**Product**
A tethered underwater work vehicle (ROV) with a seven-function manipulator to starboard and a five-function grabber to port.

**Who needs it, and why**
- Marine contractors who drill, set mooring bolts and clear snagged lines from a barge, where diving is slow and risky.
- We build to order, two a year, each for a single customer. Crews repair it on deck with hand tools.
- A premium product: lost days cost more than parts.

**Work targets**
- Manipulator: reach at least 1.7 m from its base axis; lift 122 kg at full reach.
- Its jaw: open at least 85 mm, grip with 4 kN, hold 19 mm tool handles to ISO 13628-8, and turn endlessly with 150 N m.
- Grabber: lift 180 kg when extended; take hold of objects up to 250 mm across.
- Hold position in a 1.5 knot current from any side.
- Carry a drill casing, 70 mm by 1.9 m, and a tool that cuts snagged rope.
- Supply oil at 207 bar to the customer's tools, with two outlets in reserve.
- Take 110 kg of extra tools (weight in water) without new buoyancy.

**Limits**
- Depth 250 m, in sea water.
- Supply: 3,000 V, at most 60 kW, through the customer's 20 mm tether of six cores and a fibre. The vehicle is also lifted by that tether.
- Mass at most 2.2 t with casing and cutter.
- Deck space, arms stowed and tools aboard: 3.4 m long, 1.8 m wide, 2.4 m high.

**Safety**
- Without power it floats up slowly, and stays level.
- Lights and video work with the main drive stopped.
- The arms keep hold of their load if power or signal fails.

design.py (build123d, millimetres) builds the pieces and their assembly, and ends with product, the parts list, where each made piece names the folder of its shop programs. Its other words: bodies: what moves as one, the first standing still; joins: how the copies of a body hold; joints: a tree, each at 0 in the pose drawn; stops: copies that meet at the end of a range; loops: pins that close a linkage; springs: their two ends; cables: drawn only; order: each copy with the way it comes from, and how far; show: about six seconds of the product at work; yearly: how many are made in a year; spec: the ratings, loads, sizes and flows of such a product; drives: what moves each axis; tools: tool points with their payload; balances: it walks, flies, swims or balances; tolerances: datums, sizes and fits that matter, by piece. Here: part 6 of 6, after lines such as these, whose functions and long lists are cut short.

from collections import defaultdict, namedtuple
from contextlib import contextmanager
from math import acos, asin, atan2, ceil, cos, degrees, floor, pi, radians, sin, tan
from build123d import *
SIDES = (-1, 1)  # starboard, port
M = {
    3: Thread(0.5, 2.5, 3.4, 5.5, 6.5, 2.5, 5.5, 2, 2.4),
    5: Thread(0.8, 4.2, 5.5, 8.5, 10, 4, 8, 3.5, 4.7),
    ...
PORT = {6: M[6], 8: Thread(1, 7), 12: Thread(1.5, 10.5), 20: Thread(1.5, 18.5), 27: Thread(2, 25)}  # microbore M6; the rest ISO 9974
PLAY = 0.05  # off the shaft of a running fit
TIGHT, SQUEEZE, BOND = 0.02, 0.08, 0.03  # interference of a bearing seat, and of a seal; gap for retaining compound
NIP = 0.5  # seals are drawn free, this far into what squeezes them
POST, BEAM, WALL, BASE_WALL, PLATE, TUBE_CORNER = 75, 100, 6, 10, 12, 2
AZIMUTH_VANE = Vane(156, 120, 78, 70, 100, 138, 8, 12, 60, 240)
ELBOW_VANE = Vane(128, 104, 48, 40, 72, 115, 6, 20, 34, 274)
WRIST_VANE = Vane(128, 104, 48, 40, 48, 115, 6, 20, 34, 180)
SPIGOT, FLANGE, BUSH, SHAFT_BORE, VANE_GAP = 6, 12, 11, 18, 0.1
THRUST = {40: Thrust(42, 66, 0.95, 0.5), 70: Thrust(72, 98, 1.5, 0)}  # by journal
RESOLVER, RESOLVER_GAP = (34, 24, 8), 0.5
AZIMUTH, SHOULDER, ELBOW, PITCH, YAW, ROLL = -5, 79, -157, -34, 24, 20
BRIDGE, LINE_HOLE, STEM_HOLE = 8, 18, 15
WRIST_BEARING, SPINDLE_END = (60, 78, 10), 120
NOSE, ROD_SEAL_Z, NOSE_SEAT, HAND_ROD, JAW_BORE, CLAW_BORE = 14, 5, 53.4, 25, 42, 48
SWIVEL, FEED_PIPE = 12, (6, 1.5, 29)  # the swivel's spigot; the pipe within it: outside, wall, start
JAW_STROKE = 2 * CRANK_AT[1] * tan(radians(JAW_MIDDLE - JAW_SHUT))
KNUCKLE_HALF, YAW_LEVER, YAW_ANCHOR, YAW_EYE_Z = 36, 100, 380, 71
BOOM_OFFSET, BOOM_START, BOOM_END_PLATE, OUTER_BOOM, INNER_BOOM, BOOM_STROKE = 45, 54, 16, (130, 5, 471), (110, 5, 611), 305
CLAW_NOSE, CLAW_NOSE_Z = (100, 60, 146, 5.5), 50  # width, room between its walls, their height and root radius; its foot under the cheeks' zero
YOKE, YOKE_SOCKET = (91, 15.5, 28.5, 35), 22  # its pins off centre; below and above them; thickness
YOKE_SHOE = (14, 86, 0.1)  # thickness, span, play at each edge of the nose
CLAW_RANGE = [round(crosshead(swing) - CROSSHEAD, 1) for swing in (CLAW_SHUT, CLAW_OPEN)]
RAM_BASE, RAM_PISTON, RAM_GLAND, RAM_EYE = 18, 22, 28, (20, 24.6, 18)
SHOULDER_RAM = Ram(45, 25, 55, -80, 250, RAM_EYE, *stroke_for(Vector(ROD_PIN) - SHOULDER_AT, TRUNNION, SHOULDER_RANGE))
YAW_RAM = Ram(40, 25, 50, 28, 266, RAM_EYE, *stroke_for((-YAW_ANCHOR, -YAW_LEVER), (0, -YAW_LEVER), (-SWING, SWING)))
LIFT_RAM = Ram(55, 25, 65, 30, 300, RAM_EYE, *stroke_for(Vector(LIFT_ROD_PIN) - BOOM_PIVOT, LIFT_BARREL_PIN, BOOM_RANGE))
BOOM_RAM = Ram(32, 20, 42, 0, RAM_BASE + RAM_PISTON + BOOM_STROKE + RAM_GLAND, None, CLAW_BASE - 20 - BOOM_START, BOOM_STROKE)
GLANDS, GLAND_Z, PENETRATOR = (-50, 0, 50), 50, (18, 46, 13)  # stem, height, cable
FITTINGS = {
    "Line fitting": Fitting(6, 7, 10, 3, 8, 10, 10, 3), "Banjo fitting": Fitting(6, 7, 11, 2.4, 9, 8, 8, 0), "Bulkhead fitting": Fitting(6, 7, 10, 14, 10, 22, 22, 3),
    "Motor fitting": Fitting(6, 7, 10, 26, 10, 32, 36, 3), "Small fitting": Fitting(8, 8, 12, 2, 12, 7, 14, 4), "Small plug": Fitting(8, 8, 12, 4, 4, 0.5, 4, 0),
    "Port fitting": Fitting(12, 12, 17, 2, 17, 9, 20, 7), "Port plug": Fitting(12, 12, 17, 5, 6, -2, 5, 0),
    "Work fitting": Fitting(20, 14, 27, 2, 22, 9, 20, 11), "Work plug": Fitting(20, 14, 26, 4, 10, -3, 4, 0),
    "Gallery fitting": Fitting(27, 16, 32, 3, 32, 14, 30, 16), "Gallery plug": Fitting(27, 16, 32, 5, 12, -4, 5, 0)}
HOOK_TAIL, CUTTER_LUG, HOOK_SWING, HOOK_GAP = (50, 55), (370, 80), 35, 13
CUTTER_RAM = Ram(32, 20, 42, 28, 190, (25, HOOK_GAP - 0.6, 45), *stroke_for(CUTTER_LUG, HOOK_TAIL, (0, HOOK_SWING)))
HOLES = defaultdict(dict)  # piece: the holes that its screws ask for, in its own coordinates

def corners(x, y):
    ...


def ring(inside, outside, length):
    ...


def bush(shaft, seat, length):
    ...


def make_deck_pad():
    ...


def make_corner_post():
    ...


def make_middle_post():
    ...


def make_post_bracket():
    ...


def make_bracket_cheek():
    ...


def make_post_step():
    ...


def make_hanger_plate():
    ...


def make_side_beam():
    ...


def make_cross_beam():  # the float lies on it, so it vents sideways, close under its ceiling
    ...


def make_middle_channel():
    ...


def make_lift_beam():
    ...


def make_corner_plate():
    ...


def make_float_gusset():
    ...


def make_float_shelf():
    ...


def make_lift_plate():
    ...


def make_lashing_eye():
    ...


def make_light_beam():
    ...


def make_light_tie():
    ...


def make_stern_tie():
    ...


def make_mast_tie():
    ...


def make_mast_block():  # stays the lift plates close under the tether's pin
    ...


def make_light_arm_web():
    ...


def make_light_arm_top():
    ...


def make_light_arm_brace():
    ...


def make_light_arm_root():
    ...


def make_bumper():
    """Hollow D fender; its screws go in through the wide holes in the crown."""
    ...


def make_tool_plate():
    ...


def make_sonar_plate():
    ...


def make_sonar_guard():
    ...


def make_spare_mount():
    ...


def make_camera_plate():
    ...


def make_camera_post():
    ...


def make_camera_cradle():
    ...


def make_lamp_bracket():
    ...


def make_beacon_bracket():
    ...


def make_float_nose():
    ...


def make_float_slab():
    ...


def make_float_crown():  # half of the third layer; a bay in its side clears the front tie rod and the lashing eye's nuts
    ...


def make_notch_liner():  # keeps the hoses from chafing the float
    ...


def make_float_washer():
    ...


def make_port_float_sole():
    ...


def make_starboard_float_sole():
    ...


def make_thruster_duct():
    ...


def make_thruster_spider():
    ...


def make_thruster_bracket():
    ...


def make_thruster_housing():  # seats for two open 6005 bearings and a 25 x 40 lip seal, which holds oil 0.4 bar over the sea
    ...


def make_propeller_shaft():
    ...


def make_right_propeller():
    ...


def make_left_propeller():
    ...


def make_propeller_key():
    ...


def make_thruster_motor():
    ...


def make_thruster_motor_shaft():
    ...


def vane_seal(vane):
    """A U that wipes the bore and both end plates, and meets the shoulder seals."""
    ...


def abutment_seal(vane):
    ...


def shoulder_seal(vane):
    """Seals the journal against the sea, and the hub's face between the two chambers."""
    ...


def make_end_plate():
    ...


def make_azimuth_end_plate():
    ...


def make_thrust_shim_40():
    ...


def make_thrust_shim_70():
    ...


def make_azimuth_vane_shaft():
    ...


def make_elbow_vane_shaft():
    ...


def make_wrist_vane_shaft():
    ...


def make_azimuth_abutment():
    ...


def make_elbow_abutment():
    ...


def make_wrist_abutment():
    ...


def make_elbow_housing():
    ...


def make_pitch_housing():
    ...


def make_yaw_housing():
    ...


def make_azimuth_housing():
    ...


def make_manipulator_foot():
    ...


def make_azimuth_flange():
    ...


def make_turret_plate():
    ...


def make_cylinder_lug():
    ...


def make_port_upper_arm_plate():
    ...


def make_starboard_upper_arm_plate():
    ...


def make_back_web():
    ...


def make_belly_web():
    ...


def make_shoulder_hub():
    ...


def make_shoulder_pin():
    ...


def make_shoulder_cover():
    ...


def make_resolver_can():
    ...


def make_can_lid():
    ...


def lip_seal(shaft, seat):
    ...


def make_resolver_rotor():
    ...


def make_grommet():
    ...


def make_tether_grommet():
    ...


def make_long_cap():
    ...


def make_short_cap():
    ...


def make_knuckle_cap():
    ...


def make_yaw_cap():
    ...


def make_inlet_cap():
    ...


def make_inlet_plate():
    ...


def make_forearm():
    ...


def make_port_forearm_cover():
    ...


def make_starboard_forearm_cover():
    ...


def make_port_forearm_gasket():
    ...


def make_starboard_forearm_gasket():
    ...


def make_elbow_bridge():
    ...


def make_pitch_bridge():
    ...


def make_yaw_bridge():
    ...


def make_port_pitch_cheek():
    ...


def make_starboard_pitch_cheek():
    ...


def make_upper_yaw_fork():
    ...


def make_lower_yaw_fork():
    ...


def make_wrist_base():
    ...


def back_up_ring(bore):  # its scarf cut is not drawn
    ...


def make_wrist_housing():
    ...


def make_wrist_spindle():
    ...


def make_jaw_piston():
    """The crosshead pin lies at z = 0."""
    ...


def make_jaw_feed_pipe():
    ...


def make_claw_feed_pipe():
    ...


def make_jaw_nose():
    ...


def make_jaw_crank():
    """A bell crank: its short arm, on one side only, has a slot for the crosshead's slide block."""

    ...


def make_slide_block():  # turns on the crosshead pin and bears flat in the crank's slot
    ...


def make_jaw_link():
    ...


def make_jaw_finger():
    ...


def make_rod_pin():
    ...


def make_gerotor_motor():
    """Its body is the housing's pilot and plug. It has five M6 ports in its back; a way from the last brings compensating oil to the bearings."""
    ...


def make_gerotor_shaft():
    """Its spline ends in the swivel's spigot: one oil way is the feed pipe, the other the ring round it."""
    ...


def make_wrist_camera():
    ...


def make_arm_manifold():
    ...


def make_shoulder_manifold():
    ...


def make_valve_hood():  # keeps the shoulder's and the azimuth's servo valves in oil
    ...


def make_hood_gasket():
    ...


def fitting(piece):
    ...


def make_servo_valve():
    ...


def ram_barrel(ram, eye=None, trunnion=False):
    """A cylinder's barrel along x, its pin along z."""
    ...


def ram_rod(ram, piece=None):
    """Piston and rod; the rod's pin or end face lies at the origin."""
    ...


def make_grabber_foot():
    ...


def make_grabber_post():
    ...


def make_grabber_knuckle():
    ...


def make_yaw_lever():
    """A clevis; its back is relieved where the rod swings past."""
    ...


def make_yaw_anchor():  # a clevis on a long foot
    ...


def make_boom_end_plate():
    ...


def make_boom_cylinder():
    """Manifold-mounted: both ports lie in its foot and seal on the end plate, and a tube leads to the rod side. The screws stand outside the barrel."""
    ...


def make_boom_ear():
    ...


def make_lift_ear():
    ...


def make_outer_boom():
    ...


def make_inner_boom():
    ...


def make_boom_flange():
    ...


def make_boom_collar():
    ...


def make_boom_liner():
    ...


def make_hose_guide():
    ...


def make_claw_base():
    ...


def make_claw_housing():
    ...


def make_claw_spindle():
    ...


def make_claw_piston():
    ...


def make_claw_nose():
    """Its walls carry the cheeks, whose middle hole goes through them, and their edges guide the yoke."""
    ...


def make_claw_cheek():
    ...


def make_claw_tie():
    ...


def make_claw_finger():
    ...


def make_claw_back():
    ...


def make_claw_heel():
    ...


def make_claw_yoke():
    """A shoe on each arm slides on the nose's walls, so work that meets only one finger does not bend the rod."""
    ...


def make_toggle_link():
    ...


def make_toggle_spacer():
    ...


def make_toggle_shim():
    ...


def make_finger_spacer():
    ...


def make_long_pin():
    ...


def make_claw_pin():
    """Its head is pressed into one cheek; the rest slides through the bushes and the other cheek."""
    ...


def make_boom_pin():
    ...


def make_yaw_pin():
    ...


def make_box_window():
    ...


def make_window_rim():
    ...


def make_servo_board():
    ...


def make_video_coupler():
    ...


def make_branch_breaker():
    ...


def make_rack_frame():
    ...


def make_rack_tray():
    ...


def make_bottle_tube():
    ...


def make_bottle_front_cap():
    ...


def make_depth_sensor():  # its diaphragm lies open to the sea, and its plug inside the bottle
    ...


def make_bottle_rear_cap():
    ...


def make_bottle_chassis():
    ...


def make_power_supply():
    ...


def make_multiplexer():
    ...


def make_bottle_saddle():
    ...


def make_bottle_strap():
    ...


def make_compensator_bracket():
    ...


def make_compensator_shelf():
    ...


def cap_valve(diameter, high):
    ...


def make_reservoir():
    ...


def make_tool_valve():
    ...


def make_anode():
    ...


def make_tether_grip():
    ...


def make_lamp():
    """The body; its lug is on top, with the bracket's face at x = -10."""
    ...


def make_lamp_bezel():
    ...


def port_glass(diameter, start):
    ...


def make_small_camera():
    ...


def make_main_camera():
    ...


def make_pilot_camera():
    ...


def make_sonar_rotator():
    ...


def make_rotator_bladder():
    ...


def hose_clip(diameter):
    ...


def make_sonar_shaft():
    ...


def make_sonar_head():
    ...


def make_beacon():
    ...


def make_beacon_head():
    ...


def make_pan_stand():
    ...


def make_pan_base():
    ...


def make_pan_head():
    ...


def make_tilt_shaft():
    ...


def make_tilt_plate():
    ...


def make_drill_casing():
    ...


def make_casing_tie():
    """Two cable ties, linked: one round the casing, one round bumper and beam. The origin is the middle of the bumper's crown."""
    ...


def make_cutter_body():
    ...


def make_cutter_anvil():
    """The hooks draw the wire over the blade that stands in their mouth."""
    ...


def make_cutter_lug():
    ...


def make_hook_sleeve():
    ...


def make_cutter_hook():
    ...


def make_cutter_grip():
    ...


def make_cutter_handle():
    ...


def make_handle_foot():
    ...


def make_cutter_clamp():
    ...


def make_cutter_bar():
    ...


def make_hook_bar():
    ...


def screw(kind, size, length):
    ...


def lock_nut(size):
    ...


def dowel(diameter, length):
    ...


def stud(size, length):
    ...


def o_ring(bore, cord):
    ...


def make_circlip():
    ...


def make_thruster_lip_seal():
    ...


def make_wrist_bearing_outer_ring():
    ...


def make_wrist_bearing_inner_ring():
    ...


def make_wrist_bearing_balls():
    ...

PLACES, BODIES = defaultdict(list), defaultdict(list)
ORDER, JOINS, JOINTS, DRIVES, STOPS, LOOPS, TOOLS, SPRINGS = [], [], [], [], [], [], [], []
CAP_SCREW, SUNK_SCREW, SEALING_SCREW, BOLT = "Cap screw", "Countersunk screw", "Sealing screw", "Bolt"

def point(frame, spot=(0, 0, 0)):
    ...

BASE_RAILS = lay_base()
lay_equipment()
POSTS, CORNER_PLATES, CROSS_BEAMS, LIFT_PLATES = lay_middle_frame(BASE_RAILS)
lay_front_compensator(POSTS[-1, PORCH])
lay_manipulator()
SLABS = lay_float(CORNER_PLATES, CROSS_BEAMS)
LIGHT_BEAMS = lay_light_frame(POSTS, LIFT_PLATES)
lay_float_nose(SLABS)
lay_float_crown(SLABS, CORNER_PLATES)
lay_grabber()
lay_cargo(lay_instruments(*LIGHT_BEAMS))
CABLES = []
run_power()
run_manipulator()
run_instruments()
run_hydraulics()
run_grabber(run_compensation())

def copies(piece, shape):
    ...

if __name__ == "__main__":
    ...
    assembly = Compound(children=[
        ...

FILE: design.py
        *copies("Vent valve", cap_valve(18, 26)),  # Vent valve
        *copies("Rack tray", make_rack_tray()),  # Rack tray
        *copies("Rack frame", make_rack_frame()),  # Rack frame
        *copies("Post bracket", make_post_bracket()),  # Post bracket
        *copies("Video coupler", make_video_coupler()),  # Video coupler
        *copies("Branch breaker", make_branch_breaker()),  # Branch breaker
        *copies("Box window", make_box_window()),  # Box window
        *copies("Window rim", make_window_rim()),  # Window rim
        *copies("Reservoir", make_reservoir()),  # Reservoir
        *copies("Bottle saddle", make_bottle_saddle()),  # Bottle saddle
        *copies("Bottle tube", make_bottle_tube()),  # Bottle tube
        *copies("Bottle front cap", make_bottle_front_cap()),  # Bottle front cap
        *copies("Bottle O ring", o_ring(171.2, 3)),  # Bottle O ring
        *copies("Depth sensor", make_depth_sensor()),  # Depth sensor
        *copies("Bottle rear cap", make_bottle_rear_cap()),  # Bottle rear cap
        *copies("Bottle chassis", make_bottle_chassis()),  # Bottle chassis
        *copies("Power supply", make_power_supply()),  # Power supply
        *copies("Multiplexer", make_multiplexer()),  # Multiplexer
        *copies("Bottle strap", make_bottle_strap()),  # Bottle strap
        *copies("Pan stand", make_pan_stand()),  # Pan stand
        *copies("Pan base", make_pan_base()),  # Pan base
        *copies("Pan head", make_pan_head()),  # Pan head
        *copies("Tilt shaft", make_tilt_shaft()),  # Tilt shaft
        *copies("Tilt plate", make_tilt_plate()),  # Tilt plate
        *copies("Pilot camera", make_pilot_camera()),  # Pilot camera
        *copies("Pilot camera glass", port_glass(56, 90)),  # Pilot camera glass
        *copies("Lamp", make_lamp()),  # Lamp
        *copies("Lamp bezel", make_lamp_bezel()),  # Lamp bezel
        *copies("Lamp ring", ring(90, 96, 6)),  # Lamp ring
        *copies("Lamp glass", port_glass(54, 80)),  # Lamp glass
        *copies("Tool valve", make_tool_valve()),  # Tool valve
        *copies("Corner post", make_corner_post()),  # Corner post
        *copies("Bracket cheek", make_bracket_cheek()),  # Bracket cheek
        *copies("Post step", make_post_step()),  # Post step
        *copies("Middle post", make_middle_post()),  # Middle post
        *copies("Side beam", make_side_beam()),  # Side beam
        *copies("Hanger plate", make_hanger_plate()),  # Hanger plate
        *copies("Cross beam", make_cross_beam()),  # Cross beam
        *copies("Middle channel", make_middle_channel()),  # Middle channel
        *copies("Lift beam", make_lift_beam()),  # Lift beam
        *copies("Corner plate", make_corner_plate()),  # Corner plate
        *copies("Thruster bracket", make_thruster_bracket()),  # Thruster bracket
        *copies("Thruster housing", make_thruster_housing()),  # Thruster housing
        *copies("Propeller shaft", make_propeller_shaft()),  # Propeller shaft
        *copies("Thruster bearing inner", ring(25, 32, 12)),  # Thruster bearing inner
        *copies("Thruster bearing outer", ring(32.4, 47, 12)),  # Thruster bearing outer
        *copies("Thruster seal", make_thruster_lip_seal()),  # Thruster seal
        *copies("Thruster spider", make_thruster_spider()),  # Thruster spider
        *copies("Thruster motor", make_thruster_motor()),  # Thruster motor
        *copies("Thruster motor shaft", make_thruster_motor_shaft()),  # Thruster motor shaft
        *copies("Pilot O ring", o_ring(44.6, 1.5)),  # Pilot O ring
        *copies("Small fitting", fitting("Small fitting")),  # Small fitting
        *copies("Propeller key", make_propeller_key()),  # Propeller key
        *copies("Right propeller", make_right_propeller()),  # Right propeller
        *copies("Propeller washer", ring(8.4, 24, 2)),  # Propeller washer
        *copies("Thruster duct", make_thruster_duct()),  # Thruster duct
        *copies("Left propeller", make_left_propeller()),  # Left propeller
        *copies("Float gusset", make_float_gusset()),  # Float gusset
        *copies("Float shelf", make_float_shelf()),  # Float shelf
        *copies("Anode", make_anode()),  # Anode
        *copies("Lift plate", make_lift_plate()),  # Lift plate
        *copies("Compensator bracket", make_compensator_bracket()),  # Compensator bracket
        *copies("Compensator shelf", make_compensator_shelf()),  # Compensator shelf
        *copies("Azimuth housing", make_azimuth_housing()),  # Azimuth housing
        *copies("Azimuth vane shaft", make_azimuth_vane_shaft()),  # Azimuth vane shaft
        *copies("Azimuth vane seal", vane_seal(AZIMUTH_VANE)),  # Azimuth vane seal
        *copies("Azimuth abutment", make_azimuth_abutment()),  # Azimuth abutment
        *copies("Azimuth abutment seal", abutment_seal(AZIMUTH_VANE)),  # Azimuth abutment seal
        *copies("Azimuth end plate", make_azimuth_end_plate()),  # Azimuth end plate
        *copies("Bush 70", bush(70, 76, BUSH)),  # Bush 70
        *copies("Shaft seal 70", shoulder_seal(AZIMUTH_VANE)),  # Shaft seal 70
        *copies("Plate O ring 120", o_ring(117.6, 1.5)),  # Plate O ring 120
        *copies("Thrust shim 70", make_thrust_shim_70()),  # Thrust shim 70
        *copies("Thrust washer 70", ring(*THRUST[70][:3])),  # Thrust washer 70
        *copies("Line fitting", fitting("Line fitting")),  # Line fitting
        *copies("Resolver can", make_resolver_can()),  # Resolver can
        *copies("Resolver rotor", make_resolver_rotor()),  # Resolver rotor
        *copies("Resolver stator", ring(RESOLVER[1], RESOLVER[0] - BOND, RESOLVER[2])),  # Resolver stator
        *copies("Can lid", make_can_lid()),  # Can lid
        *copies("Azimuth flange", make_azimuth_flange()),  # Azimuth flange
        *copies("Manipulator foot", make_manipulator_foot()),  # Manipulator foot
        *copies("Cylinder lug", make_cylinder_lug()),  # Cylinder lug
        *copies("Turret plate", make_turret_plate()),  # Turret plate
        *copies("Bush 40", bush(40, 46, BUSH)),  # Bush 40
        *copies("Forearm", make_forearm()),  # Forearm
        *copies("Stem seal", ring(10 - NIP, STEM_HOLE + NIP, 8)),  # Stem seal
        *copies("Elbow housing", make_elbow_housing()),  # Elbow housing
        *copies("Elbow vane shaft", make_elbow_vane_shaft()),  # Elbow vane shaft
        *copies("Elbow vane seal", vane_seal(ELBOW_VANE)),  # Elbow vane seal
        *copies("Elbow abutment", make_elbow_abutment()),  # Elbow abutment
        *copies("Elbow abutment seal", abutment_seal(ELBOW_VANE)),  # Elbow abutment seal
        *copies("End plate", make_end_plate()),  # End plate
        *copies("Shaft seal 40", shoulder_seal(ELBOW_VANE)),  # Shaft seal 40
        *copies("Plate O ring 104", o_ring(101.6, 1.5)),  # Plate O ring 104
        *copies("Thrust shim 40", make_thrust_shim_40()),  # Thrust shim 40
        *copies("Thrust washer 40", ring(*THRUST[40][:3])),  # Thrust washer 40
        *copies("Bulkhead fitting", fitting("Bulkhead fitting")),  # Bulkhead fitting
        *copies("Pitch housing", make_pitch_housing()),  # Pitch housing
        *copies("Wrist vane shaft", make_wrist_vane_shaft()),  # Wrist vane shaft
        *copies("Wrist vane seal", vane_seal(WRIST_VANE)),  # Wrist vane seal
        *copies("Wrist abutment", make_wrist_abutment()),  # Wrist abutment
        *copies("Wrist abutment seal", abutment_seal(WRIST_VANE)),  # Wrist abutment seal
        *copies("Line gland", ring(13.5, LINE_HOLE + 2 * NIP, 8)),  # Line gland
        *copies("Arm manifold", make_arm_manifold()),  # Arm manifold
        *copies("Small plug", fitting("Small plug")),  # Small plug
        *copies("Servo valve", make_servo_valve()),  # Servo valve
        *copies("Banjo fitting", fitting("Banjo fitting")),  # Banjo fitting
        *copies("Sealing screw M5x20", screw(SUNK_SCREW, 5, 20)),  # Sealing screw M5x20
        *copies("Port forearm gasket", make_port_forearm_gasket()),  # Port forearm gasket
        *copies("Port forearm cover", make_port_forearm_cover()),  # Port forearm cover
        *copies("Starboard forearm gasket", make_starboard_forearm_gasket()),  # Starboard forearm gasket
        *copies("Starboard forearm cover", make_starboard_forearm_cover()),  # Starboard forearm cover
        *copies("Servo board", make_servo_board()),  # Servo board
        *copies("Port pitch cheek", make_port_pitch_cheek()),  # Port pitch cheek
        *copies("Yaw housing", make_yaw_housing()),  # Yaw housing
        *copies("Upper yaw fork", make_upper_yaw_fork()),  # Upper yaw fork
        *copies("Lower yaw fork", make_lower_yaw_fork()),  # Lower yaw fork
        *copies("Wrist base", make_wrist_base()),  # Wrist base
        *copies("Gerotor motor", make_gerotor_motor()),  # Gerotor motor
        *copies("Gerotor shaft", make_gerotor_shaft()),  # Gerotor shaft
        *copies("Motor O ring", o_ring(75.6, 1.5)),  # Motor O ring
        *copies("Motor fitting", fitting("Motor fitting")),  # Motor fitting
        *copies("Swivel O ring", o_ring(9.6, 1.5)),  # Swivel O ring
        *copies("Jaw feed pipe", make_jaw_feed_pipe()),  # Jaw feed pipe
        *copies("Wrist housing", make_wrist_housing()),  # Wrist housing
        *copies("Wrist bearing inner", make_wrist_bearing_inner_ring()),  # Wrist bearing inner
        *copies("Wrist bearing outer", make_wrist_bearing_outer_ring()),  # Wrist bearing outer
        *copies("Wrist bearing balls", make_wrist_bearing_balls()),  # Wrist bearing balls
        *copies("Wrist seal", lip_seal(66, WRIST_BEARING[1])),  # Wrist seal
        *copies("Wrist spindle", make_wrist_spindle()),  # Wrist spindle
        *copies("Circlip", make_circlip()),  # Circlip
        *copies("Jaw piston", make_jaw_piston()),  # Jaw piston
        *copies("Jaw O ring", o_ring(37.2, 3)),  # Jaw O ring
        *copies("Claw O ring", o_ring(43.2, 3)),  # Claw O ring
        *copies("Jaw back-up ring", back_up_ring(JAW_BORE)),  # Jaw back-up ring
        *copies("Claw back-up ring", back_up_ring(CLAW_BORE)),  # Claw back-up ring
        *copies("Pipe gland", ring(FEED_PIPE[0] + PLAY, 12, 10)),  # Pipe gland
        *copies("Nose O ring", o_ring(49.4, 2)),  # Nose O ring
        *copies("Jaw nose", make_jaw_nose()),  # Jaw nose
        *copies("Rod seal", lip_seal(HAND_ROD, HAND_ROD + 8)),  # Rod seal
        *copies("Jaw crank", make_jaw_crank()),  # Jaw crank
        *copies("Slide block", make_slide_block()),  # Slide block
        *copies("Bush 8", bush(8, 10, 30)),  # Bush 8
        *copies("Jaw link", make_jaw_link()),  # Jaw link
        *copies("Jaw finger", make_jaw_finger()),  # Jaw finger
        *copies("Short cap", make_short_cap()),  # Short cap
        *copies("Wrist camera", make_wrist_camera()),  # Wrist camera
        *copies("Yaw bridge", make_yaw_bridge()),  # Yaw bridge
        *copies("Yaw cap", make_yaw_cap()),  # Yaw cap
        *copies("Grommet", make_grommet()),  # Grommet
        *copies("Tether grommet", make_tether_grommet()),  # Tether grommet
        *copies("Starboard pitch cheek", make_starboard_pitch_cheek()),  # Starboard pitch cheek
        *copies("Knuckle cap", make_knuckle_cap()),  # Knuckle cap
        *copies("Pitch bridge", make_pitch_bridge()),  # Pitch bridge
        *copies("Port upper arm plate", make_port_upper_arm_plate()),  # Port upper arm plate
        *copies("Back web", make_back_web()),  # Back web
        *copies("Shoulder manifold", make_shoulder_manifold()),  # Shoulder manifold
        *copies("Hood gasket", make_hood_gasket()),  # Hood gasket
        *copies("Valve hood", make_valve_hood()),  # Valve hood
        *copies("Belly web", make_belly_web()),  # Belly web
        *copies("Shoulder hub", make_shoulder_hub()),  # Shoulder hub
        *copies("Shoulder cylinder", ram_barrel(SHOULDER_RAM, trunnion=True)),  # Shoulder cylinder
        *copies("Shoulder cylinder rod", ram_rod(SHOULDER_RAM)),  # Shoulder cylinder rod
        *copies("Starboard upper arm plate", make_starboard_upper_arm_plate()),  # Starboard upper arm plate
        *copies("Bush 25", bush(25, 28, PLATE)),  # Bush 25
        *copies("Long cap", make_long_cap()),  # Long cap
        *copies("Inlet cap", make_inlet_cap()),  # Inlet cap
        *copies("Inlet plate", make_inlet_plate()),  # Inlet plate
        *copies("Elbow bridge", make_elbow_bridge()),  # Elbow bridge
        *copies("Shoulder pin", make_shoulder_pin()),  # Shoulder pin
        *copies("Set screw", stud(10, 20)),  # Set screw
        *copies("Rod pin", make_rod_pin()),  # Rod pin
        *copies("Shoulder cover", make_shoulder_cover()),  # Shoulder cover
        *copies("Port float sole", make_port_float_sole()),  # Port float sole
        *copies("Starboard float sole", make_starboard_float_sole()),  # Starboard float sole
        *copies("Float slab", make_float_slab()),  # Float slab
        *copies("Float crown", make_float_crown()),  # Float crown
        *copies("Notch liner", make_notch_liner()),  # Notch liner
        *copies("Float washer", make_float_washer()),  # Float washer
        *copies("Tie rod", stud(16, 650)),  # Tie rod
        *copies("Crown rod", stud(16, 840)),  # Crown rod
        *copies("Stern tie", make_stern_tie()),  # Stern tie
        *copies("Mast tie", make_mast_tie()),  # Mast tie
        *copies("Mast block", make_mast_block()),  # Mast block
        *copies("Tether grip", make_tether_grip()),  # Tether grip
        *copies("Light beam", make_light_beam()),  # Light beam
        *copies("Light arm web", make_light_arm_web()),  # Light arm web
        *copies("Light tie", make_light_tie()),  # Light tie
        *copies("Light arm top", make_light_arm_top()),  # Light arm top
        *copies("Light arm brace", make_light_arm_brace()),  # Light arm brace
        *copies("Light arm root", make_light_arm_root()),  # Light arm root
        *copies("Lashing eye", make_lashing_eye()),  # Lashing eye
        *copies("Float nose", make_float_nose()),  # Float nose
        *copies("Nose stud", stud(12, 120)),  # Nose stud
        *copies("Grabber foot", make_grabber_foot()),  # Grabber foot
        *copies("Grabber post", make_grabber_post()),  # Grabber post
        *copies("Grabber knuckle", make_grabber_knuckle()),  # Grabber knuckle
        *copies("Bush 30", bush(30, 34, 20)),  # Bush 30
        *copies("Yaw lever", make_yaw_lever()),  # Yaw lever
        *copies("Yaw pin", make_yaw_pin()),  # Yaw pin
        *copies("Yaw anchor", make_yaw_anchor()),  # Yaw anchor
        *copies("Swing cylinder", ram_barrel(YAW_RAM, eye=RAM_EYE[1])),  # Swing cylinder
        *copies("Swing cylinder rod", ram_rod(YAW_RAM)),  # Swing cylinder rod
        *copies("Outer boom", make_outer_boom()),  # Outer boom
        *copies("Boom end plate", make_boom_end_plate()),  # Boom end plate
        *copies("Boom flange", make_boom_flange()),  # Boom flange
        *copies("Hose guide", make_hose_guide()),  # Hose guide
        *copies("Boom ear", make_boom_ear()),  # Boom ear
        *copies("Lift ear", make_lift_ear()),  # Lift ear
        *copies("Boom liner", make_boom_liner()),  # Boom liner
        *copies("Boom collar", make_boom_collar()),  # Boom collar
        *copies("Claw base", make_claw_base()),  # Claw base
        *copies("Boom cylinder", make_boom_cylinder()),  # Boom cylinder
        *copies("Boom cylinder rod", ram_rod(BOOM_RAM, "Boom cylinder rod")),  # Boom cylinder rod
        *copies("Claw feed pipe", make_claw_feed_pipe()),  # Claw feed pipe
        *copies("Claw housing", make_claw_housing()),  # Claw housing
        *copies("Claw spindle", make_claw_spindle()),  # Claw spindle
        *copies("Claw piston", make_claw_piston()),  # Claw piston
        *copies("Inner boom", make_inner_boom()),  # Inner boom
        *copies("Claw nose", make_claw_nose()),  # Claw nose
        *copies("Claw yoke", make_claw_yoke()),  # Claw yoke
        *copies("Claw finger", make_claw_finger()),  # Claw finger
        *copies("Claw heel", make_claw_heel()),  # Claw heel
        *copies("Claw back", make_claw_back()),  # Claw back
        *copies("Bush 20", bush(20, 23, PLATE)),  # Bush 20
        *copies("Toggle link", make_toggle_link()),  # Toggle link
        *copies("Bush 16", bush(16, 18, PLATE)),  # Bush 16
        *copies("Toggle spacer", make_toggle_spacer()),  # Toggle spacer
        *copies("Toggle shim", make_toggle_shim()),  # Toggle shim
        *copies("Finger spacer", make_finger_spacer()),  # Finger spacer
        *copies("Claw cheek", make_claw_cheek()),  # Claw cheek
        *copies("Claw tie", make_claw_tie()),  # Claw tie
        *copies("Claw pin", make_claw_pin()),  # Claw pin
        *copies("Boom pin", make_boom_pin()),  # Boom pin
        *copies("Lift cylinder", ram_barrel(LIFT_RAM, eye=2 * KNUCKLE_HALF - 0.4)),  # Lift cylinder
        *copies("Lift cylinder rod", ram_rod(LIFT_RAM)),  # Lift cylinder rod
        *copies("Long pin", make_long_pin()),  # Long pin
        *copies("Bumper", make_bumper()),  # Bumper
        *copies("Tool plate", make_tool_plate()),  # Tool plate
        *copies("Sonar plate", make_sonar_plate()),  # Sonar plate
        *copies("Sonar guard", make_sonar_guard()),  # Sonar guard
        *copies("Sonar rotator", make_sonar_rotator()),  # Sonar rotator
        *copies("Sonar shaft", make_sonar_shaft()),  # Sonar shaft
        *copies("Rotator bladder", make_rotator_bladder()),  # Rotator bladder
        *copies("Sonar tie", ring(108, 112, 8)),  # Sonar tie
        *copies("Sonar sleeve", ring(108, 116, 58)),  # Sonar sleeve
        *copies("Sonar clip", hose_clip(116)),  # Sonar clip
        *copies("Sonar head", make_sonar_head()),  # Sonar head
        *copies("Spare mount", make_spare_mount()),  # Spare mount
        *copies("Beacon bracket", make_beacon_bracket()),  # Beacon bracket
        *copies("Beacon", make_beacon()),  # Beacon
        *copies("Beacon head", make_beacon_head()),  # Beacon head
        *copies("Beacon clip", hose_clip(76)),  # Beacon clip
        *copies("Lamp bracket", make_lamp_bracket()),  # Lamp bracket
        *copies("Small camera", make_small_camera()),  # Small camera
        *copies("Small camera glass", port_glass(44, 86)),  # Small camera glass
        *copies("Camera clip", hose_clip(60)),  # Camera clip
        *copies("Camera plate", make_camera_plate()),  # Camera plate
        *copies("Camera post", make_camera_post()),  # Camera post
        *copies("Camera cradle", make_camera_cradle()),  # Camera cradle
        *copies("Main camera", make_main_camera()),  # Main camera
        *copies("Main camera glass", port_glass(56, 234)),  # Main camera glass
        *copies("Deck pad", make_deck_pad()),  # Deck pad
        *copies("Drill casing", make_drill_casing()),  # Drill casing
        *copies("Casing tie", make_casing_tie()),  # Casing tie
        *copies("Hook bar", make_hook_bar()),  # Hook bar
        *copies("Cutter bar", make_cutter_bar()),  # Cutter bar
        *copies("Cutter body", make_cutter_body()),  # Cutter body
        *copies("Cutter anvil", make_cutter_anvil()),  # Cutter anvil
        *copies("Cutter grip", make_cutter_grip()),  # Cutter grip
        *copies("Handle foot", make_handle_foot()),  # Handle foot
        *copies("Cutter handle", make_cutter_handle()),  # Cutter handle
        *copies("Cutter lug", make_cutter_lug()),  # Cutter lug
        *copies("Cutter cylinder", ram_barrel(CUTTER_RAM, eye=RAM_EYE[1])),  # Cutter cylinder
        *copies("Cutter cylinder rod", ram_rod(CUTTER_RAM)),  # Cutter cylinder rod
        *copies("Hook sleeve", make_hook_sleeve()),  # Hook sleeve
        *copies("Cutter hook", make_cutter_hook()),  # Cutter hook
        *copies("Cutter clamp", make_cutter_clamp()),  # Cutter clamp
        *copies("Bolt M6x10", screw(BOLT, 6, 10)),  # Bolt M6x10
        *copies("Bolt M8x16", screw(BOLT, 8, 16)),  # Bolt M8x16
        *copies("Bolt M8x30", screw(BOLT, 8, 30)),  # Bolt M8x30
        *copies("Bolt M10x20", screw(BOLT, 10, 20)),  # Bolt M10x20
        *copies("Bolt M10x35", screw(BOLT, 10, 35)),  # Bolt M10x35
        *copies("Bolt M10x70", screw(BOLT, 10, 70)),  # Bolt M10x70
        *copies("Bolt M10x90", screw(BOLT, 10, 90)),  # Bolt M10x90
        *copies("Bolt M10x100", screw(BOLT, 10, 100)),  # Bolt M10x100
        *copies("Bolt M10x110", screw(BOLT, 10, 110)),  # Bolt M10x110
        *copies("Bolt M10x120", screw(BOLT, 10, 120)),  # Bolt M10x120
        *copies("Bolt M10x130", screw(BOLT, 10, 130)),  # Bolt M10x130
        *copies("Bolt M12x110", screw(BOLT, 12, 110)),  # Bolt M12x110
        *copies("Bolt M20x65", screw(BOLT, 20, 65)),  # Bolt M20x65
        *copies("Bolt M20x130", screw(BOLT, 20, 130)),  # Bolt M20x130
        *copies("Cap screw M3x6", screw(CAP_SCREW, 3, 6)),  # Cap screw M3x6
        *copies("Cap screw M3x16", screw(CAP_SCREW, 3, 16)),  # Cap screw M3x16
        *copies("Cap screw M3x25", screw(CAP_SCREW, 3, 25)),  # Cap screw M3x25
        *copies("Cap screw M5x10", screw(CAP_SCREW, 5, 10)),  # Cap screw M5x10
        *copies("Cap screw M5x12", screw(CAP_SCREW, 5, 12)),  # Cap screw M5x12
        *copies("Cap screw M5x16", screw(CAP_SCREW, 5, 16)),  # Cap screw M5x16
        *copies("Cap screw M5x30", screw(CAP_SCREW, 5, 30)),  # Cap screw M5x30
        *copies("Cap screw M5x50", screw(CAP_SCREW, 5, 50)),  # Cap screw M5x50
        *copies("Cap screw M6x16", screw(CAP_SCREW, 6, 16)),  # Cap screw M6x16
        *copies("Cap screw M6x20", screw(CAP_SCREW, 6, 20)),  # Cap screw M6x20
        *copies("Cap screw M6x25", screw(CAP_SCREW, 6, 25)),  # Cap screw M6x25
        *copies("Cap screw M6x30", screw(CAP_SCREW, 6, 30)),  # Cap screw M6x30
        *copies("Cap screw M8x20", screw(CAP_SCREW, 8, 20)),  # Cap screw M8x20
        *copies("Cap screw M8x50", screw(CAP_SCREW, 8, 50)),  # Cap screw M8x50
        *copies("Cap screw M10x25", screw(CAP_SCREW, 10, 25)),  # Cap screw M10x25
        *copies("Cap screw M10x35", screw(CAP_SCREW, 10, 35)),  # Cap screw M10x35
        *copies("Cap screw M10x45", screw(CAP_SCREW, 10, 45)),  # Cap screw M10x45
        *copies("Cap screw M12x25", screw(CAP_SCREW, 12, 25)),  # Cap screw M12x25
        *copies("Cap screw M12x30", screw(CAP_SCREW, 12, 30)),  # Cap screw M12x30
        *copies("Cap screw M12x45", screw(CAP_SCREW, 12, 45)),  # Cap screw M12x45
        *copies("Cap screw M16x40", screw(CAP_SCREW, 16, 40)),  # Cap screw M16x40
        *copies("Countersunk screw M5x25", screw(SUNK_SCREW, 5, 25)),  # Countersunk screw M5x25
        *copies("Countersunk screw M6x16", screw(SUNK_SCREW, 6, 16)),  # Countersunk screw M6x16
        *copies("Countersunk screw M6x25", screw(SUNK_SCREW, 6, 25)),  # Countersunk screw M6x25
        *copies("Countersunk screw M6x45", screw(SUNK_SCREW, 6, 45)),  # Countersunk screw M6x45
        *copies("Countersunk screw M8x20", screw(SUNK_SCREW, 8, 20)),  # Countersunk screw M8x20
        *copies("Countersunk screw M8x25", screw(SUNK_SCREW, 8, 25)),  # Countersunk screw M8x25
        *copies("Countersunk screw M10x25", screw(SUNK_SCREW, 10, 25)),  # Countersunk screw M10x25
        *copies("Countersunk screw M12x40", screw(SUNK_SCREW, 12, 40)),  # Countersunk screw M12x40
        *copies("Dowel 8x50", dowel(8, 50)),  # Dowel 8x50
        *copies("Dowel 8x65", dowel(8, 65)),  # Dowel 8x65
        *copies("Dowel 8x90", dowel(8, 90)),  # Dowel 8x90
        *copies("Dowel 8x120", dowel(8, 120)),  # Dowel 8x120
        *copies("Dowel 10x24", dowel(10, 24)),  # Dowel 10x24
        *copies("Dowel 12x32", dowel(12, 32)),  # Dowel 12x32
        *copies("Dowel 16x35", dowel(16, 35)),  # Dowel 16x35
        *copies("Dowel 20x70", dowel(20, 70)),  # Dowel 20x70
        *copies("Lock nut M5", lock_nut(5)),  # Lock nut M5
        *copies("Lock nut M10", lock_nut(10)),  # Lock nut M10
        *copies("Lock nut M12", lock_nut(12)),  # Lock nut M12
        *copies("Lock nut M16", lock_nut(16)),  # Lock nut M16
        *copies("Lock nut M20", lock_nut(20)),  # Lock nut M20
    ])


# ---------------------------------------------------------------- product

STAINLESS, ACETAL = "stainless steel 316", "acetal (POM)"
ALUMINIUM = "aluminium 6061-T6"
TITANIUM = "titanium grade 5"  # Ti-6Al-4V, annealed
AGED = "stainless steel 17-4PH"  # bar as sold, in condition H1150
HARDENED = "stainless steel 420"
FOAM = "foam"

# Material, finish: pieces
MADE = {
    (ALUMINIUM, "aluminium"): """Base rail, Cross member, Porch member, Post member, Outrigger, Grabber bearer, Manipulator doubler, Grabber doubler, Porch deck, Grabber deck,
        Aft deck, Corner post, Middle post, Post bracket, Bracket cheek, Hanger plate, Side beam, Cross beam, Middle channel, Lift beam, Corner plate,
        Float gusset, Float shelf, Lashing eye, Light beam, Light tie, Stern tie, Light arm web, Light arm top, Light arm brace, Light arm root, Tool plate,
        Sonar plate, Sonar guard, Spare mount, Camera plate, Camera post, Camera cradle, Lamp bracket, Beacon bracket, Float washer, Thruster bracket,
        Window rim, Box lid, Pack manifold, Arm manifold, Shoulder manifold, Bottle chassis, Compensator bracket, Compensator shelf, Compensator base,
        Pan stand, Grabber foot, Yaw lever, Yaw anchor, Cutter bar, Hook bar, Post step, Anchor bearer, Seam member, Mast tie, Mast block""",
    (ALUMINIUM, "#26272b anodised"): """Thruster spider, Thruster housing, Oil box, Rack frame, Rack tray, Bell housing, Grabber post, Grabber knuckle,
        Boom end plate, Boom ear, Lift ear, Outer boom, Inner boom, Boom flange, Boom collar, Hose guide, Claw base, Claw housing, Claw nose, Claw cheek, Claw tie,
        Tilt plate, Resolver can, Pack cover, Valve hood""",
    (ALUMINIUM, "white paint"): "Bottle tube, Bottle front cap, Bottle rear cap",
    (TITANIUM, "#a9a8a4 titanium"): """End plate, Azimuth end plate, Azimuth vane shaft, Elbow vane shaft, Wrist vane shaft, Azimuth abutment, Elbow abutment,
        Wrist abutment, Elbow housing, Pitch housing, Yaw housing, Azimuth housing, Manipulator foot, Azimuth flange, Turret plate, Cylinder lug,
        Port upper arm plate, Starboard upper arm plate, Back web, Belly web, Shoulder hub, Shoulder cover, Can lid, Long cap, Short cap, Knuckle cap,
        Inlet cap, Inlet plate, Yaw cap, Forearm, Port forearm cover, Starboard forearm cover, Elbow bridge, Pitch bridge, Yaw bridge, Port pitch cheek, Starboard pitch cheek,
        Upper yaw fork, Lower yaw fork, Wrist base, Wrist housing, Jaw nose, Jaw crank, Jaw link, Jaw finger""",
    (STAINLESS, "stainless steel"): """Lift plate, Propeller shaft, Shoulder pin, Wrist spindle, Claw spindle, Jaw feed pipe, Claw feed pipe, Toggle link,
        Cutter body, Cutter clamp, Cutter hook, Cutter lug, Hook sleeve, Thrust shim 40, Thrust shim 70""",
    (AGED, "stainless steel"): "Jaw piston, Claw piston, Rod pin, Long pin, Boom pin, Yaw pin, Claw pin, Claw yoke",
    ("wear steel 450 HB", "#c4c8c8 paint"): "Cutter anvil",
    ("phosphor bronze", "bronze"): "Slide block",
    (STAINLESS, "black paint"): "Claw finger, Claw back, Claw heel",
    (STAINLESS, "#e8641e paint"): "Cutter handle, Handle foot",
    (STAINLESS, "#f5a814 paint"): "Cutter grip",
    ("stainless steel 304", "stainless steel"): "Compensator spring",
    ("structural steel S355", "#5e4238 paint"): "Drill casing",
    ("HDPE", "black plastic"): "Skid, Front fender, Porch fender, Side fender, Stern fender, Bottle saddle, Bottle strap",
    (ACETAL, "black plastic"): "Thruster duct, Boom liner, Compensator piston, Toggle spacer, Toggle shim, Finger spacer",
    (ACETAL, "white plastic"): "Deck pad",
    (ACETAL, "#c9b53a plastic"): "Compensator shell",
    ("acrylic", "#d98a1c plastic"): "Compensator cap",
    ("acrylic", "clear"): "Box window",
    ("rubber EPDM", "#2c2d31 rubber"): "Bumper, Notch liner",
    ("rubber NBR", "black rubber"): "Box gasket, Pack gasket, Hood gasket, Port forearm gasket, Starboard forearm gasket",
    (FOAM, "#f7cd0e paint"): "Float nose, Float slab, Float crown, Port float sole, Starboard float sole",
    ("FR4", "green"): "Driver board, Servo board",
}


def ram_name(ram):
    return f"hydraulic cylinder {ram.bore}/{ram.rod} x {ram.stroke:g}"


# Name as sold: piece (material, finish, grams), ...
BOUGHT = {
    "bent-axis hydraulic piston motor 19 cc, 350 bar, subsea": {"Thruster motor": ("steel", "black paint", 5200), "Thruster motor shaft": ("steel", "steel", 260)},
    "Kaplan propeller 270 x 250, four blades, right hand": {"Right propeller": ("aluminium", "black paint", 950)},
    "Kaplan propeller 270 x 250, four blades, left hand": {"Left propeller": ("aluminium", "black paint", 950)},
    "parallel key DIN 6885 A 6 x 6 x 32, stainless": {"Propeller key": (STAINLESS, "stainless steel", 9)},
    "rotary shaft seal 25 x 40 x 7, type AS, nbr": {"Thruster seal": ("rubber", "black rubber", 11.8)},
    "rotary shaft seal 66 x 78 x 5, nbr": {"Wrist seal": ("rubber NBR", "black rubber", 10)},
    "hydraulic rod seal 25 x 33 x 5, fabric-backed nitrile, 250 bar": {"Rod seal": ("rubber NBR", "black rubber", 2)},
    "back-up ring 37.2 x 42 x 1.4, PTFE, scarf cut, ISO 3601-4 T2": {"Jaw back-up ring": ("PTFE", "white plastic", 0.9)},
    "back-up ring 43.2 x 48 x 1.4, PTFE, scarf cut, ISO 3601-4 T2": {"Claw back-up ring": ("PTFE", "white plastic", 1)},
    # A seal maker cuts the vanes' seals to size. Each is a PTFE cap on a nitrile energiser, drawn as one piece
    "shoulder seal 40 x 49 x 5.5, 250 bar": {"Shaft seal 40": ("rubber NBR", "black rubber", 3)},
    "shoulder seal 70 x 79 x 5.5, 250 bar": {"Shaft seal 70": ("rubber NBR", "black rubber", 5)},
    **{f"{kind} seal for a bore of {vane.bore} x {vane.length}, 250 bar": {f"{size} {kind} seal": ("rubber NBR", "black rubber", 2)}
       for size, vane in (("Azimuth", AZIMUTH_VANE), ("Elbow", ELBOW_VANE), ("Wrist", WRIST_VANE)) for kind in ("vane", "abutment")},
    "bronze-backed composite bush 40 x 46 x 11": {"Bush 40": ("bronze", "bronze", 36)},
    "bronze-backed composite bush 70 x 76 x 11": {"Bush 70": ("bronze", "bronze", 62)},

    "wrapped composite bush 30 x 34 x 20": {"Bush 30": ("bronze", "bronze", 30)},
    "wrapped composite bush 25 x 28 x 12": {"Bush 25": ("bronze", "bronze", 12)},
    "wrapped composite bush 20 x 23 x 12": {"Bush 20": ("bronze", "bronze", 10)},
    "wrapped composite bush 16 x 18 x 12": {"Bush 16": ("bronze", "bronze", 5)},
    "wrapped composite bush 8 x 10 x 30": {"Bush 8": ("bronze", "bronze", 7)},
    "bronze-backed composite thrust washer 42 x 66 x 0.95": {"Thrust washer 40": ("bronze", "bronze", 15)},
    "bronze-backed composite thrust washer 72 x 98 x 1.5": {"Thrust washer 70": ("bronze", "bronze", 42)},
    "large washer ISO 7093 M8, stainless": {"Propeller washer": (STAINLESS, "stainless steel", 6)},
    "angular contact bearing 71812, 60 x 78 x 10, 25 degrees, 15 kN static": {
        "Wrist bearing outer": ("bearing steel", "ground steel", 48.6), "Wrist bearing inner": ("bearing steel", "ground steel", 42.7),
        "Wrist bearing balls": ("steel balls in a brass cage", "brass", 11.9)},
    "shaft circlip DIN 471 60 x 2, groove 57 x 2.15": {"Circlip": ("spring steel", "blackened steel", 13)},
    "hollow-shaft pancake resolver 34 x 8, 7 V 10 kHz, windings potted and canned in stainless for sea water": {"Resolver stator": (STAINLESS, "steel", 26), "Resolver rotor": (STAINLESS, "steel", 20)},
    "gerotor hydraulic motor 60 cc, 210 bar, spline ISO 14 6 x 26 x 32, with resolver and two-way oil swivel": {
        "Gerotor motor": ("steel", "steel", 1150), "Gerotor shaft": ("steel", "steel", 200)},
    f"{ram_name(SHOULDER_RAM)}, trunnion and eye, stainless, 210 bar": {"Shoulder cylinder": (STAINLESS, "dark grey paint", 4700), "Shoulder cylinder rod": (STAINLESS, "chrome", 1600)},
    f"{ram_name(YAW_RAM)}, eye ends, stainless, 210 bar": {"Swing cylinder": (STAINLESS, "black paint", 1900), "Swing cylinder rod": (STAINLESS, "chrome", 1200)},
    f"{ram_name(LIFT_RAM)}, eye ends, stainless, 210 bar": {"Lift cylinder": (STAINLESS, "black paint", 4900), "Lift cylinder rod": (STAINLESS, "chrome", 1600)},
    f"{ram_name(BOOM_RAM)}, rear flange with manifold ports, tapped rod, stainless, 210 bar": {"Boom cylinder": (STAINLESS, "black paint", 2600), "Boom cylinder rod": (STAINLESS, "chrome", 980)},
    f"{ram_name(CUTTER_RAM)}, eye ends, stainless, 210 bar": {"Cutter cylinder": (STAINLESS, "black paint", 1400), "Cutter cylinder rod": (STAINLESS, "chrome", 750)},
    "countersunk sealing screw M5 x 20 with an O-ring under its head, stainless": {"Sealing screw M5x20": (STAINLESS, "stainless steel", 3)},
    "miniature servo valve 210 bar 6 L/min, coil +-50 mA at 24 V, with relief and locking valves": {"Servo valve": (STAINLESS, "stainless steel", 230)},
    "proportional 4/3 valve ISO 4401-03, 315 bar 40 L/min, two solenoids 24 V 0.7 A": {"Pack valve": ("steel", "blackened steel", 2000)},
    "subsea block of five dual counterbalance valves, which lock each port and relieve it at 250 bar": {"Load valve": ("aluminium", "black paint", 4800)},
    "subsea pilot-operated relief valve 160 L/min, set to 230 bar": {"Relief valve": (STAINLESS, "stainless steel", 3400)},
    "microbore hose fitting M6 with seal, 400 bar": {"Line fitting": (STAINLESS, "stainless steel", 6)},
    "microbore hose fitting M6, long stem, with seal, 400 bar": {"Bulkhead fitting": (STAINLESS, "stainless steel", 11)},
    "microbore hose fitting M6, 36 extension, with seal, 400 bar": {"Motor fitting": (STAINLESS, "stainless steel", 20)},
    "microbore banjo fitting M6 with seals, 400 bar": {"Banjo fitting": (STAINLESS, "stainless steel", 6)},
    "port adapter M8 x 1 with seal, 315 bar": {"Small fitting": (STAINLESS, "stainless steel", 10)},
    "port blank M8 x 1 with seal, 315 bar": {"Small plug": (STAINLESS, "stainless steel", 6)},
    "port adapter M12 x 1.5 with seal, 315 bar": {"Port fitting": (STAINLESS, "stainless steel", 28)},
    "port adapter M20 x 1.5 with seal, 315 bar": {"Work fitting": (STAINLESS, "stainless steel", 70)},
    "port blank M20 x 1.5 with seal, 315 bar": {"Work plug": (STAINLESS, "stainless steel", 45)},
    "port blank M12 x 1.5 with seal, 315 bar": {"Port plug": (STAINLESS, "stainless steel", 18)},
    "port adapter M27 x 2 with seal, 315 bar": {"Gallery fitting": (STAINLESS, "stainless steel", 165)},
    "port blank M27 x 2 with seal, 315 bar": {"Gallery plug": (STAINLESS, "stainless steel", 95)},
    "screw-in sliding gland M12 x 1.5 for 6 tube, with its seal, 250 bar": {"Pipe gland": ("bronze", "bronze", 7)},
    "rubber transit 18 for several lines, potted round them": {"Line gland": ("rubber NBR", "black rubber", 1.3)},
    "rubber transit 15 for a 10 stem": {"Stem seal": ("rubber NBR", "black rubber", 1.1)},
    "tinned cable lug M6, 6 mm2": {"Earth lug": ("copper", "zinc", 2)},
    "oil-filled subsea induction motor 55 kW, 3000 V, 1750 rpm": {"Pump motor": ("aluminium", "black paint", 245000), "Pump motor shaft": ("steel", "steel", 6300)},
    "axial piston pump 85 cc, pressure compensated, 207 bar, SAE C, spline 14 teeth 12/24": {"Pump": ("cast iron", "black paint", 46000), "Pump shaft": ("steel", "steel", 700)},
    "jaw coupling hub size 48, steel, bore 55 with keyway and set screw thread": {"Motor hub": ("steel", "blackened steel", 3050)},
    "jaw coupling hub size 48, steel, spline SAE C 14 teeth 12/24, with set screw thread": {"Pump hub": ("steel", "blackened steel", 1800)},
    "jaw coupling spider size 48, polyurethane 98 Shore A, 525 N m, 1050 N m peak": {"Coupling spider": ("TPU", "red plastic", 105)},
    "parallel key DIN 6885 A 16 x 10 x 50": {"Motor key": ("steel C45", "steel", 58)},
    "oil-filled subsea transformer 3000 / 230 V, 4 kVA": {"Transformer": ("aluminium", "black paint", 78000)},
    "compensated oil reservoir 12 L, with level sensor, filled": {"Reservoir": ("aluminium", "#6b3d14 paint", 24000)},
    "subsea oil filter 10 micron, 250 bar, 200 L/min": {"Oil filter": (STAINLESS, "#16243a paint", 8000)},
    "tool circuit valve block with four couplers, 210 bar": {"Tool valve": (STAINLESS, "stainless steel", 1900)},
    "zinc anode 76 x 40 x 18": {"Anode": ("zinc", "zinc", 310)},
    "tether termination, potted socket with bend restrictor, 50 kN": {"Tether grip": (STAINLESS, "stainless steel", 8000)},
    "cable grommet for a 16 hole, bore 13, nitrile": {"Grommet": ("rubber NBR", "black rubber", 0.6)},
    "lead trim weight 155 x 150 x 80, coated": {"Trim weight": ("lead", "grey paint", 20700)},
    "subsea penetrator M20 x 1.5 with face seal, potted on a 13 cable, 600 V": {"Penetrator": (STAINLESS, "dark grey paint", 110)},
    "subsea penetrator M20 x 1.5 with face seal, potted on a 13 cable, 3.6 kV": {"Power penetrator": (STAINLESS, "dark grey paint", 110)},
    "self-sealing fill coupler M12 x 1.5": {"Fill coupler": (STAINLESS, "stainless steel", 50)},
    "relief and bleed valve M12 x 1.5, 1 bar": {"Vent valve": (STAINLESS, "stainless steel", 50)},
    "stud terminal block with barriers, three poles 40 apart, 3.6 kV 32 A, for use in oil": {"Barrier block": ("PBT-GF30", "grey plastic", 750)},
    "stud terminal block with barriers, two poles 40 apart, 3.6 kV 32 A, for use in oil": {"Instrument block": ("PBT-GF30", "grey plastic", 380)},
    "electronic circuit breaker 24 V 40 A, 16 channels of 1 to 10 A, current limiting, reset by RS-485, potted for use in oil": {"Branch breaker": ("PA6", "orange plastic", 210)},
    "subsea penetrator M20 x 1.5 with face seal, potted on a 20 tether of six cores and a fibre, 3.6 kV": {"Tether penetrator": (STAINLESS, "dark grey paint", 150)},
    "cable grommet for a 25 hole, bore 20, nitrile": {"Tether grommet": ("rubber NBR", "black rubber", 1.5)},
    "fibre splice tray, pressure tolerant": {"Fibre splice": ("acetal", "black plastic", 80)},
    "coupler block for four 75 ohm coax and one Ethernet pair set, for use in oil": {"Video coupler": ("PA6", "black plastic", 110)},
    "hose stud M12 x 1.5 with 37 degree flare": {"Hose stud": (STAINLESS, "stainless steel", 40)},
    "terminal strip 12 poles, 16 mm2, for use in oil": {"Terminal strip": ("PA6", "orange plastic", 260)},
    "aluminium round spacer M3 x 8, plain, outside 6": {"Board spacer": ("aluminium", "aluminium", 0.4)},
    "power supply 230 V to 24 V 33 A 800 W, conduction cooled, fused": {"Power supply": ("aluminium", "aluminium", 1100)},
    "fibre multiplexer for four video channels, Ethernet and RS-485, with vehicle computer and compass, 24 V 30 W": {"Multiplexer": ("aluminium", "black paint", 700)},
    "bulkhead pressure transducer 0 to 40 bar absolute, M12 x 1.5 with face seal, 24 V, RS-485": {"Depth sensor": (STAINLESS, "stainless steel", 95)},
    "rolling diaphragm 126 / 114, nitrile on fabric": {"Diaphragm": ("rubber NBR", "black rubber", 90)},
    "V-band clamp 168, 40 degrees, stainless": {"Band clamp": (STAINLESS, "stainless steel", 135)},
    "subsea LED lamp 24 V 60 W": {"Lamp": ("aluminium", "grey paint", 900), "Lamp bezel": (STAINLESS, "chrome", 450),
                                  "Lamp ring": ("rubber NBR", "black rubber", 6), "Lamp glass": ("glass", "clear", 55)},
    "subsea tooling camera 24 V 3 W": {"Small camera": ("aluminium", "#0d1226 paint", 600), "Small camera glass": ("glass", "clear", 35)},
    "subsea zoom camera 24 V 10 W": {"Main camera": (TITANIUM, "stainless steel", 3200), "Main camera glass": ("glass", "clear", 60)},
    "subsea low-light camera 24 V 6 W": {"Pilot camera": (TITANIUM, "titanium", 1500), "Pilot camera glass": ("glass", "clear", 60)},
    "wrist camera with LED lamp 24 V 8 W": {"Wrist camera": (TITANIUM, "titanium", 1100)},
    "subsea rotator 24 V 20 W, 20 N m, worm gear motor with encoder and RS-485 driver": {
        "Sonar rotator": (STAINLESS, "stainless steel", 5200), "Sonar shaft": (STAINLESS, "stainless steel", 1500), "Rotator bladder": ("acetal", "black plastic", 90)},
    "rubber sleeve 108 x 116 x 58": {"Sonar sleeve": ("rubber EPDM", "black rubber", 95)},
    "worm drive hose clip 100 to 120, band 12, stainless": {"Sonar clip": (STAINLESS, "stainless steel", 36)},
    "worm drive hose clip 70 to 90, band 12, stainless": {"Beacon clip": (STAINLESS, "stainless steel", 32)},
    "worm drive hose clip 50 to 70, band 12, stainless": {"Camera clip": (STAINLESS, "stainless steel", 28)},
    "cable tie 8 x 400, nylon": {"Sonar tie": ("PA6", "black plastic", 6)},
    "imaging sonar 24 V 18 W": {"Sonar head": ("aluminium", "black paint", 900)},
    "acoustic positioning beacon 24 V 5 W": {"Beacon": ("aluminium", "#f2d21e paint", 2600), "Beacon head": ("TPU", "white plastic", 280)},
    "subsea pan and tilt unit 24 V 40 W, 20 N m, two worm gear motors with encoders and RS-485 drivers": {
        "Pan base": ("aluminium", "aluminium", 1100), "Pan head": ("aluminium", "black paint", 1500), "Tilt shaft": ("aluminium", "aluminium", 400)},
    "cable ties 12 x 750, nylon, linked": {"Casing tie": ("PA6", "black plastic", 16)},
}
STANDARD = {
    "Thruster bearing inner": "BEARING 6005", "Thruster bearing outer": "BEARING 6005", "Plate O ring 104": "ORING 101.6x1.5", "Plate O ring 120": "ORING 117.6x1.5",
    "Claw O ring": "ORING 43.2x3", "Nose O ring": "ORING 49.4x2", "Swivel O ring": "ORING 9.6x1.5", "Bottle O ring": "ORING 171.2x3",
    "Pilot O ring": "ORING 44.6x1.5", "Motor O ring": "ORING 75.6x1.5", "Bell O ring": "ORING 235.2x3", "Pump O ring": "ORING 122.2x3",
    "Jaw O ring": "ORING 37.2x3"}
# Screws and rods are A4-80, and get thread lock where they have no lock nut; the dowels are hardened, ISO 8734 C1
A4 = {"Tie rod": "ROD M16x650", "Crown rod": "ROD M16x840", "Nose stud": "ROD M12x120", "Set screw": "ISO4026 M10x20"}
NORMS = {CAP_SCREW: "ISO4762", SUNK_SCREW: "ISO10642", BOLT: "ISO4017", "Lock nut": "ISO7040", "Dowel": "ISO2338"}
STUDS = {**dict.fromkeys(("Penetrator", "Power penetrator", "Tether penetrator"), (20, 0, -PENETRATOR[0])), **dict.fromkeys(("Fill coupler", "Vent valve", "Depth sensor"), (12, 0, -12)),
         "Hose stud": (12, 0, -14), "Pipe gland": (12, 0, 10), "Sealing screw M5x20": (5, -3.1, -20),
         **{name: (size, 0, -stem) for name, (size, stem, *_) in FITTINGS.items()}}


def piece_list():
    pieces = {}
    for (material, finish), names in MADE.items():
        for name in map(str.strip, names.split(",")):
            pieces[name] = {"folder": name.lower().replace(" ", "_"), "material": material, "finish": finish}
    for sold_as, parts in BOUGHT.items():
        for name, (material, finish, grams) in parts.items():
            threads = [{"male": False, "d": hole.size, "pitch": hole.thread.pitch, "from": point(hole.at), "to": point(hole.at, (0, 0, -hole.depth))}
                       for hole in HOLES[name].values() if hole.kind == "tapped"]
            pieces[name] = {"bought": sold_as, "material": material, "finish": finish, "grams": grams, "threads": threads}
    for name, (size, start, end) in STUDS.items():
        pieces[name]["threads"].append({"male": True, "d": size, "pitch": (M | PORT)[size].pitch, "from": [0, 0, start], "to": [0, 0, end]})
    for name in ("Jaw back-up ring", "Claw back-up ring"):  # thin, cut PTFE rings, which are sprung open over the piston
        pieces[name]["flexible"] = True
    pieces.update({name: {"bought": sold_as} for name, sold_as in STANDARD.items()})
    for name in PLACES:
        kind, _, size = name.rpartition(" ")
        if kind in NORMS or name in A4:
            pieces[name] = {"bought": A4.get(name) or f"{NORMS[kind]} {size}", "material": HARDENED if kind == "Dowel" else STAINLESS, "finish": "stainless steel"}
    return pieces


SPINNING = [name for name in BODIES if name == "pump" or name.endswith("propeller")]
WORK = [
    (0.5, {"elbow": 20, "wrist yaw": -4}),
    (1.2, {"elbow": 40, "wrist pitch": 45, "wrist yaw": -YAW, "grabber shoulder": -25, "grabber yaw": 10, "claw": CLAW_RANGE[1], "sonar pan": 60}),
    (1.6, {"azimuth": 22, "shoulder": -32, "elbow": 85, "wrist pitch": 55, "jaw": JAW_STROKE, "grabber shoulder": -72, "boom extension": BOOM_STROKE, "claw roll": -68,
           "camera pan": -25, "camera tilt": -15, "sonar pan": -60}),
    (0.8, {"jaw": 2, "claw": 10, "cutter": HOOK_SWING}),
    (1.2, {"wrist roll": 180, "sonar pan": 0}),
    (1.4, {"azimuth": 5, "shoulder": -15, "elbow": 55, "wrist pitch": 70, "wrist yaw": 15, "boom extension": 120, "camera pan": -40, "camera tilt": -25}),
]

# The claw's guide: on both pieces its faces are held close to the rod's axis
GUIDE_BAND = 0.02
GUIDE_TOLERANCES = {
    "Claw nose": {"datums": [[HAND_ROD, 0, 0], [HAND_ROD / 2, 0, NOSE - 2]],
                  "features": [{"at": [side * CLAW_NOSE[0] / 2, 0, NOSE / 2], "place": GUIDE_BAND} for side in SIDES]},
    "Claw yoke": {"datums": [[HAND_ROD / 2 - 2, YOKE_SOCKET - YOKE[1], 0], [HAND_ROD / 2, 0, 0]],
                  "features": [{"at": [x, 0, z], "place": GUIDE_BAND} for x, z in corners(CLAW_NOSE[0] / 2 + YOKE_SHOE[2], CLAW_NOSE[1] / 2 + 6)]},
}

product = {
    "name": "Work-class ROV (underwater vehicle) with manipulator and grabber",
    "yearly": 2,
    "pieces": piece_list(),
    "bodies": BODIES,
    "joins": JOINS,
    "joints": JOINTS,
    "stops": STOPS,
    "loops": LOOPS,
    "springs": SPRINGS,
    "drives": DRIVES,
    "tools": TOOLS,
    # Two 3000 V circuits come down the tether. At the surface each has its own breaker, earth fault monitor and contactor; the stop button opens the pump's.
    # Pump, three phases, 13 A: barrier block in the termination box, motor. Instruments, one pair, 1.4 A: instrument block, transformer, which has its own fuses.
    # So lights, video and telemetry work with the pump at rest. The earth cores meet at the box's lug, and so reach the frame.
    # 230 V, 4 A: transformer to the power supply in the bottle; its earth core goes to the rear cap, and a strap bonds the cap to the deck.
    # 24 V, 33 A, fused: in the bottle to multiplexer and depth sensor; with the RS-485 bus to the branch breaker in the junction box behind the window.
    # Every wet lead has a current-limiting channel of its own: each valve pack 8 A, each of the four lamps 4 A, arm and pan and tilt 3 A each, sonar and rotator 2 A each,
    # three cameras, the beacon and the box's own board 1 A each; one is spare. A flooded lead is shut off alone. The box's strip joins 0 V and the bus, and its board drives the units'
    # enable inputs, in four groups. Rotator and pan and tilt have their own drivers on the bus.
    # Video: each camera's lead has a coax, and the sonar's an Ethernet pair set. They meet at the coupler in the junction box; a trunk takes them to the
    # multiplexer in the bottle, and its fibre (green) goes to the splice in the termination box and up the tether.
    # Each pack's board has sixteen outputs, one for each solenoid (0.7 A, one of a pair at a time): to starboard four thrusters, the manipulator's supply,
    # the tool and two spares; to port three thrusters and the grabber. Without current every valve centres, and its joint is locked.
    # The forearm's board drives the seven servo valves both ways (H-bridges, 50 mA), excites the six resolvers with 7 V and reads them with 16 bits.
    # The cores for the shoulder's and azimuth's valves and resolvers run back in the bus hose; those of the yaw and roll resolvers lie in the wrist camera's lead.
    # 207 bar, 140 L/min, enough for five thrusters at full speed: pump, two filters, valve packs, and back by the third filter to the reservoir.
    # A relief valve at the pump's outlet opens at 230 bar. Pump and thruster motors drain their cases to the reservoir.
    # Compensators, 0.4 bar over the sea: both packs; termination box and transformer; pump motor and bell housing; thruster bearings;
    # junction box, claw wrist and manipulator (forearm, valve hood and wrist).
    "cables": CABLES,
    # Forks and wrist base are screwed together on the bench, and a last reamer goes through both; the dowels get retaining compound.
    "tolerances": {"together": [["Upper yaw fork", "Wrist base"], ["Lower yaw fork", "Wrist base"]], **GUIDE_TOLERANCES},
    "order": ORDER,
    "balances": True,
    "show": [{"move": move | dict.fromkeys(SPINNING, 360 * k), "seconds": seconds} for k, (seconds, move) in enumerate(WORK, 1)],
    # The mass is an estimate, with 1,460 L of foam at 250 kg/m3: the vehicle displaces 2,000 kg of sea water and floats level with casing and cutter aboard.
    # 145 kg of it is lead, which comes off for a payload.
    "spec": {"grams": 1970000, "depth_m": 250, "volts": 3000, "watts": 60000, "bar": 207,
             "loads": [{"in": copy, "bar": 207} for copy in ("Elbow housing-1", "Wrist spindle-1", "Claw spindle-1")]},
}
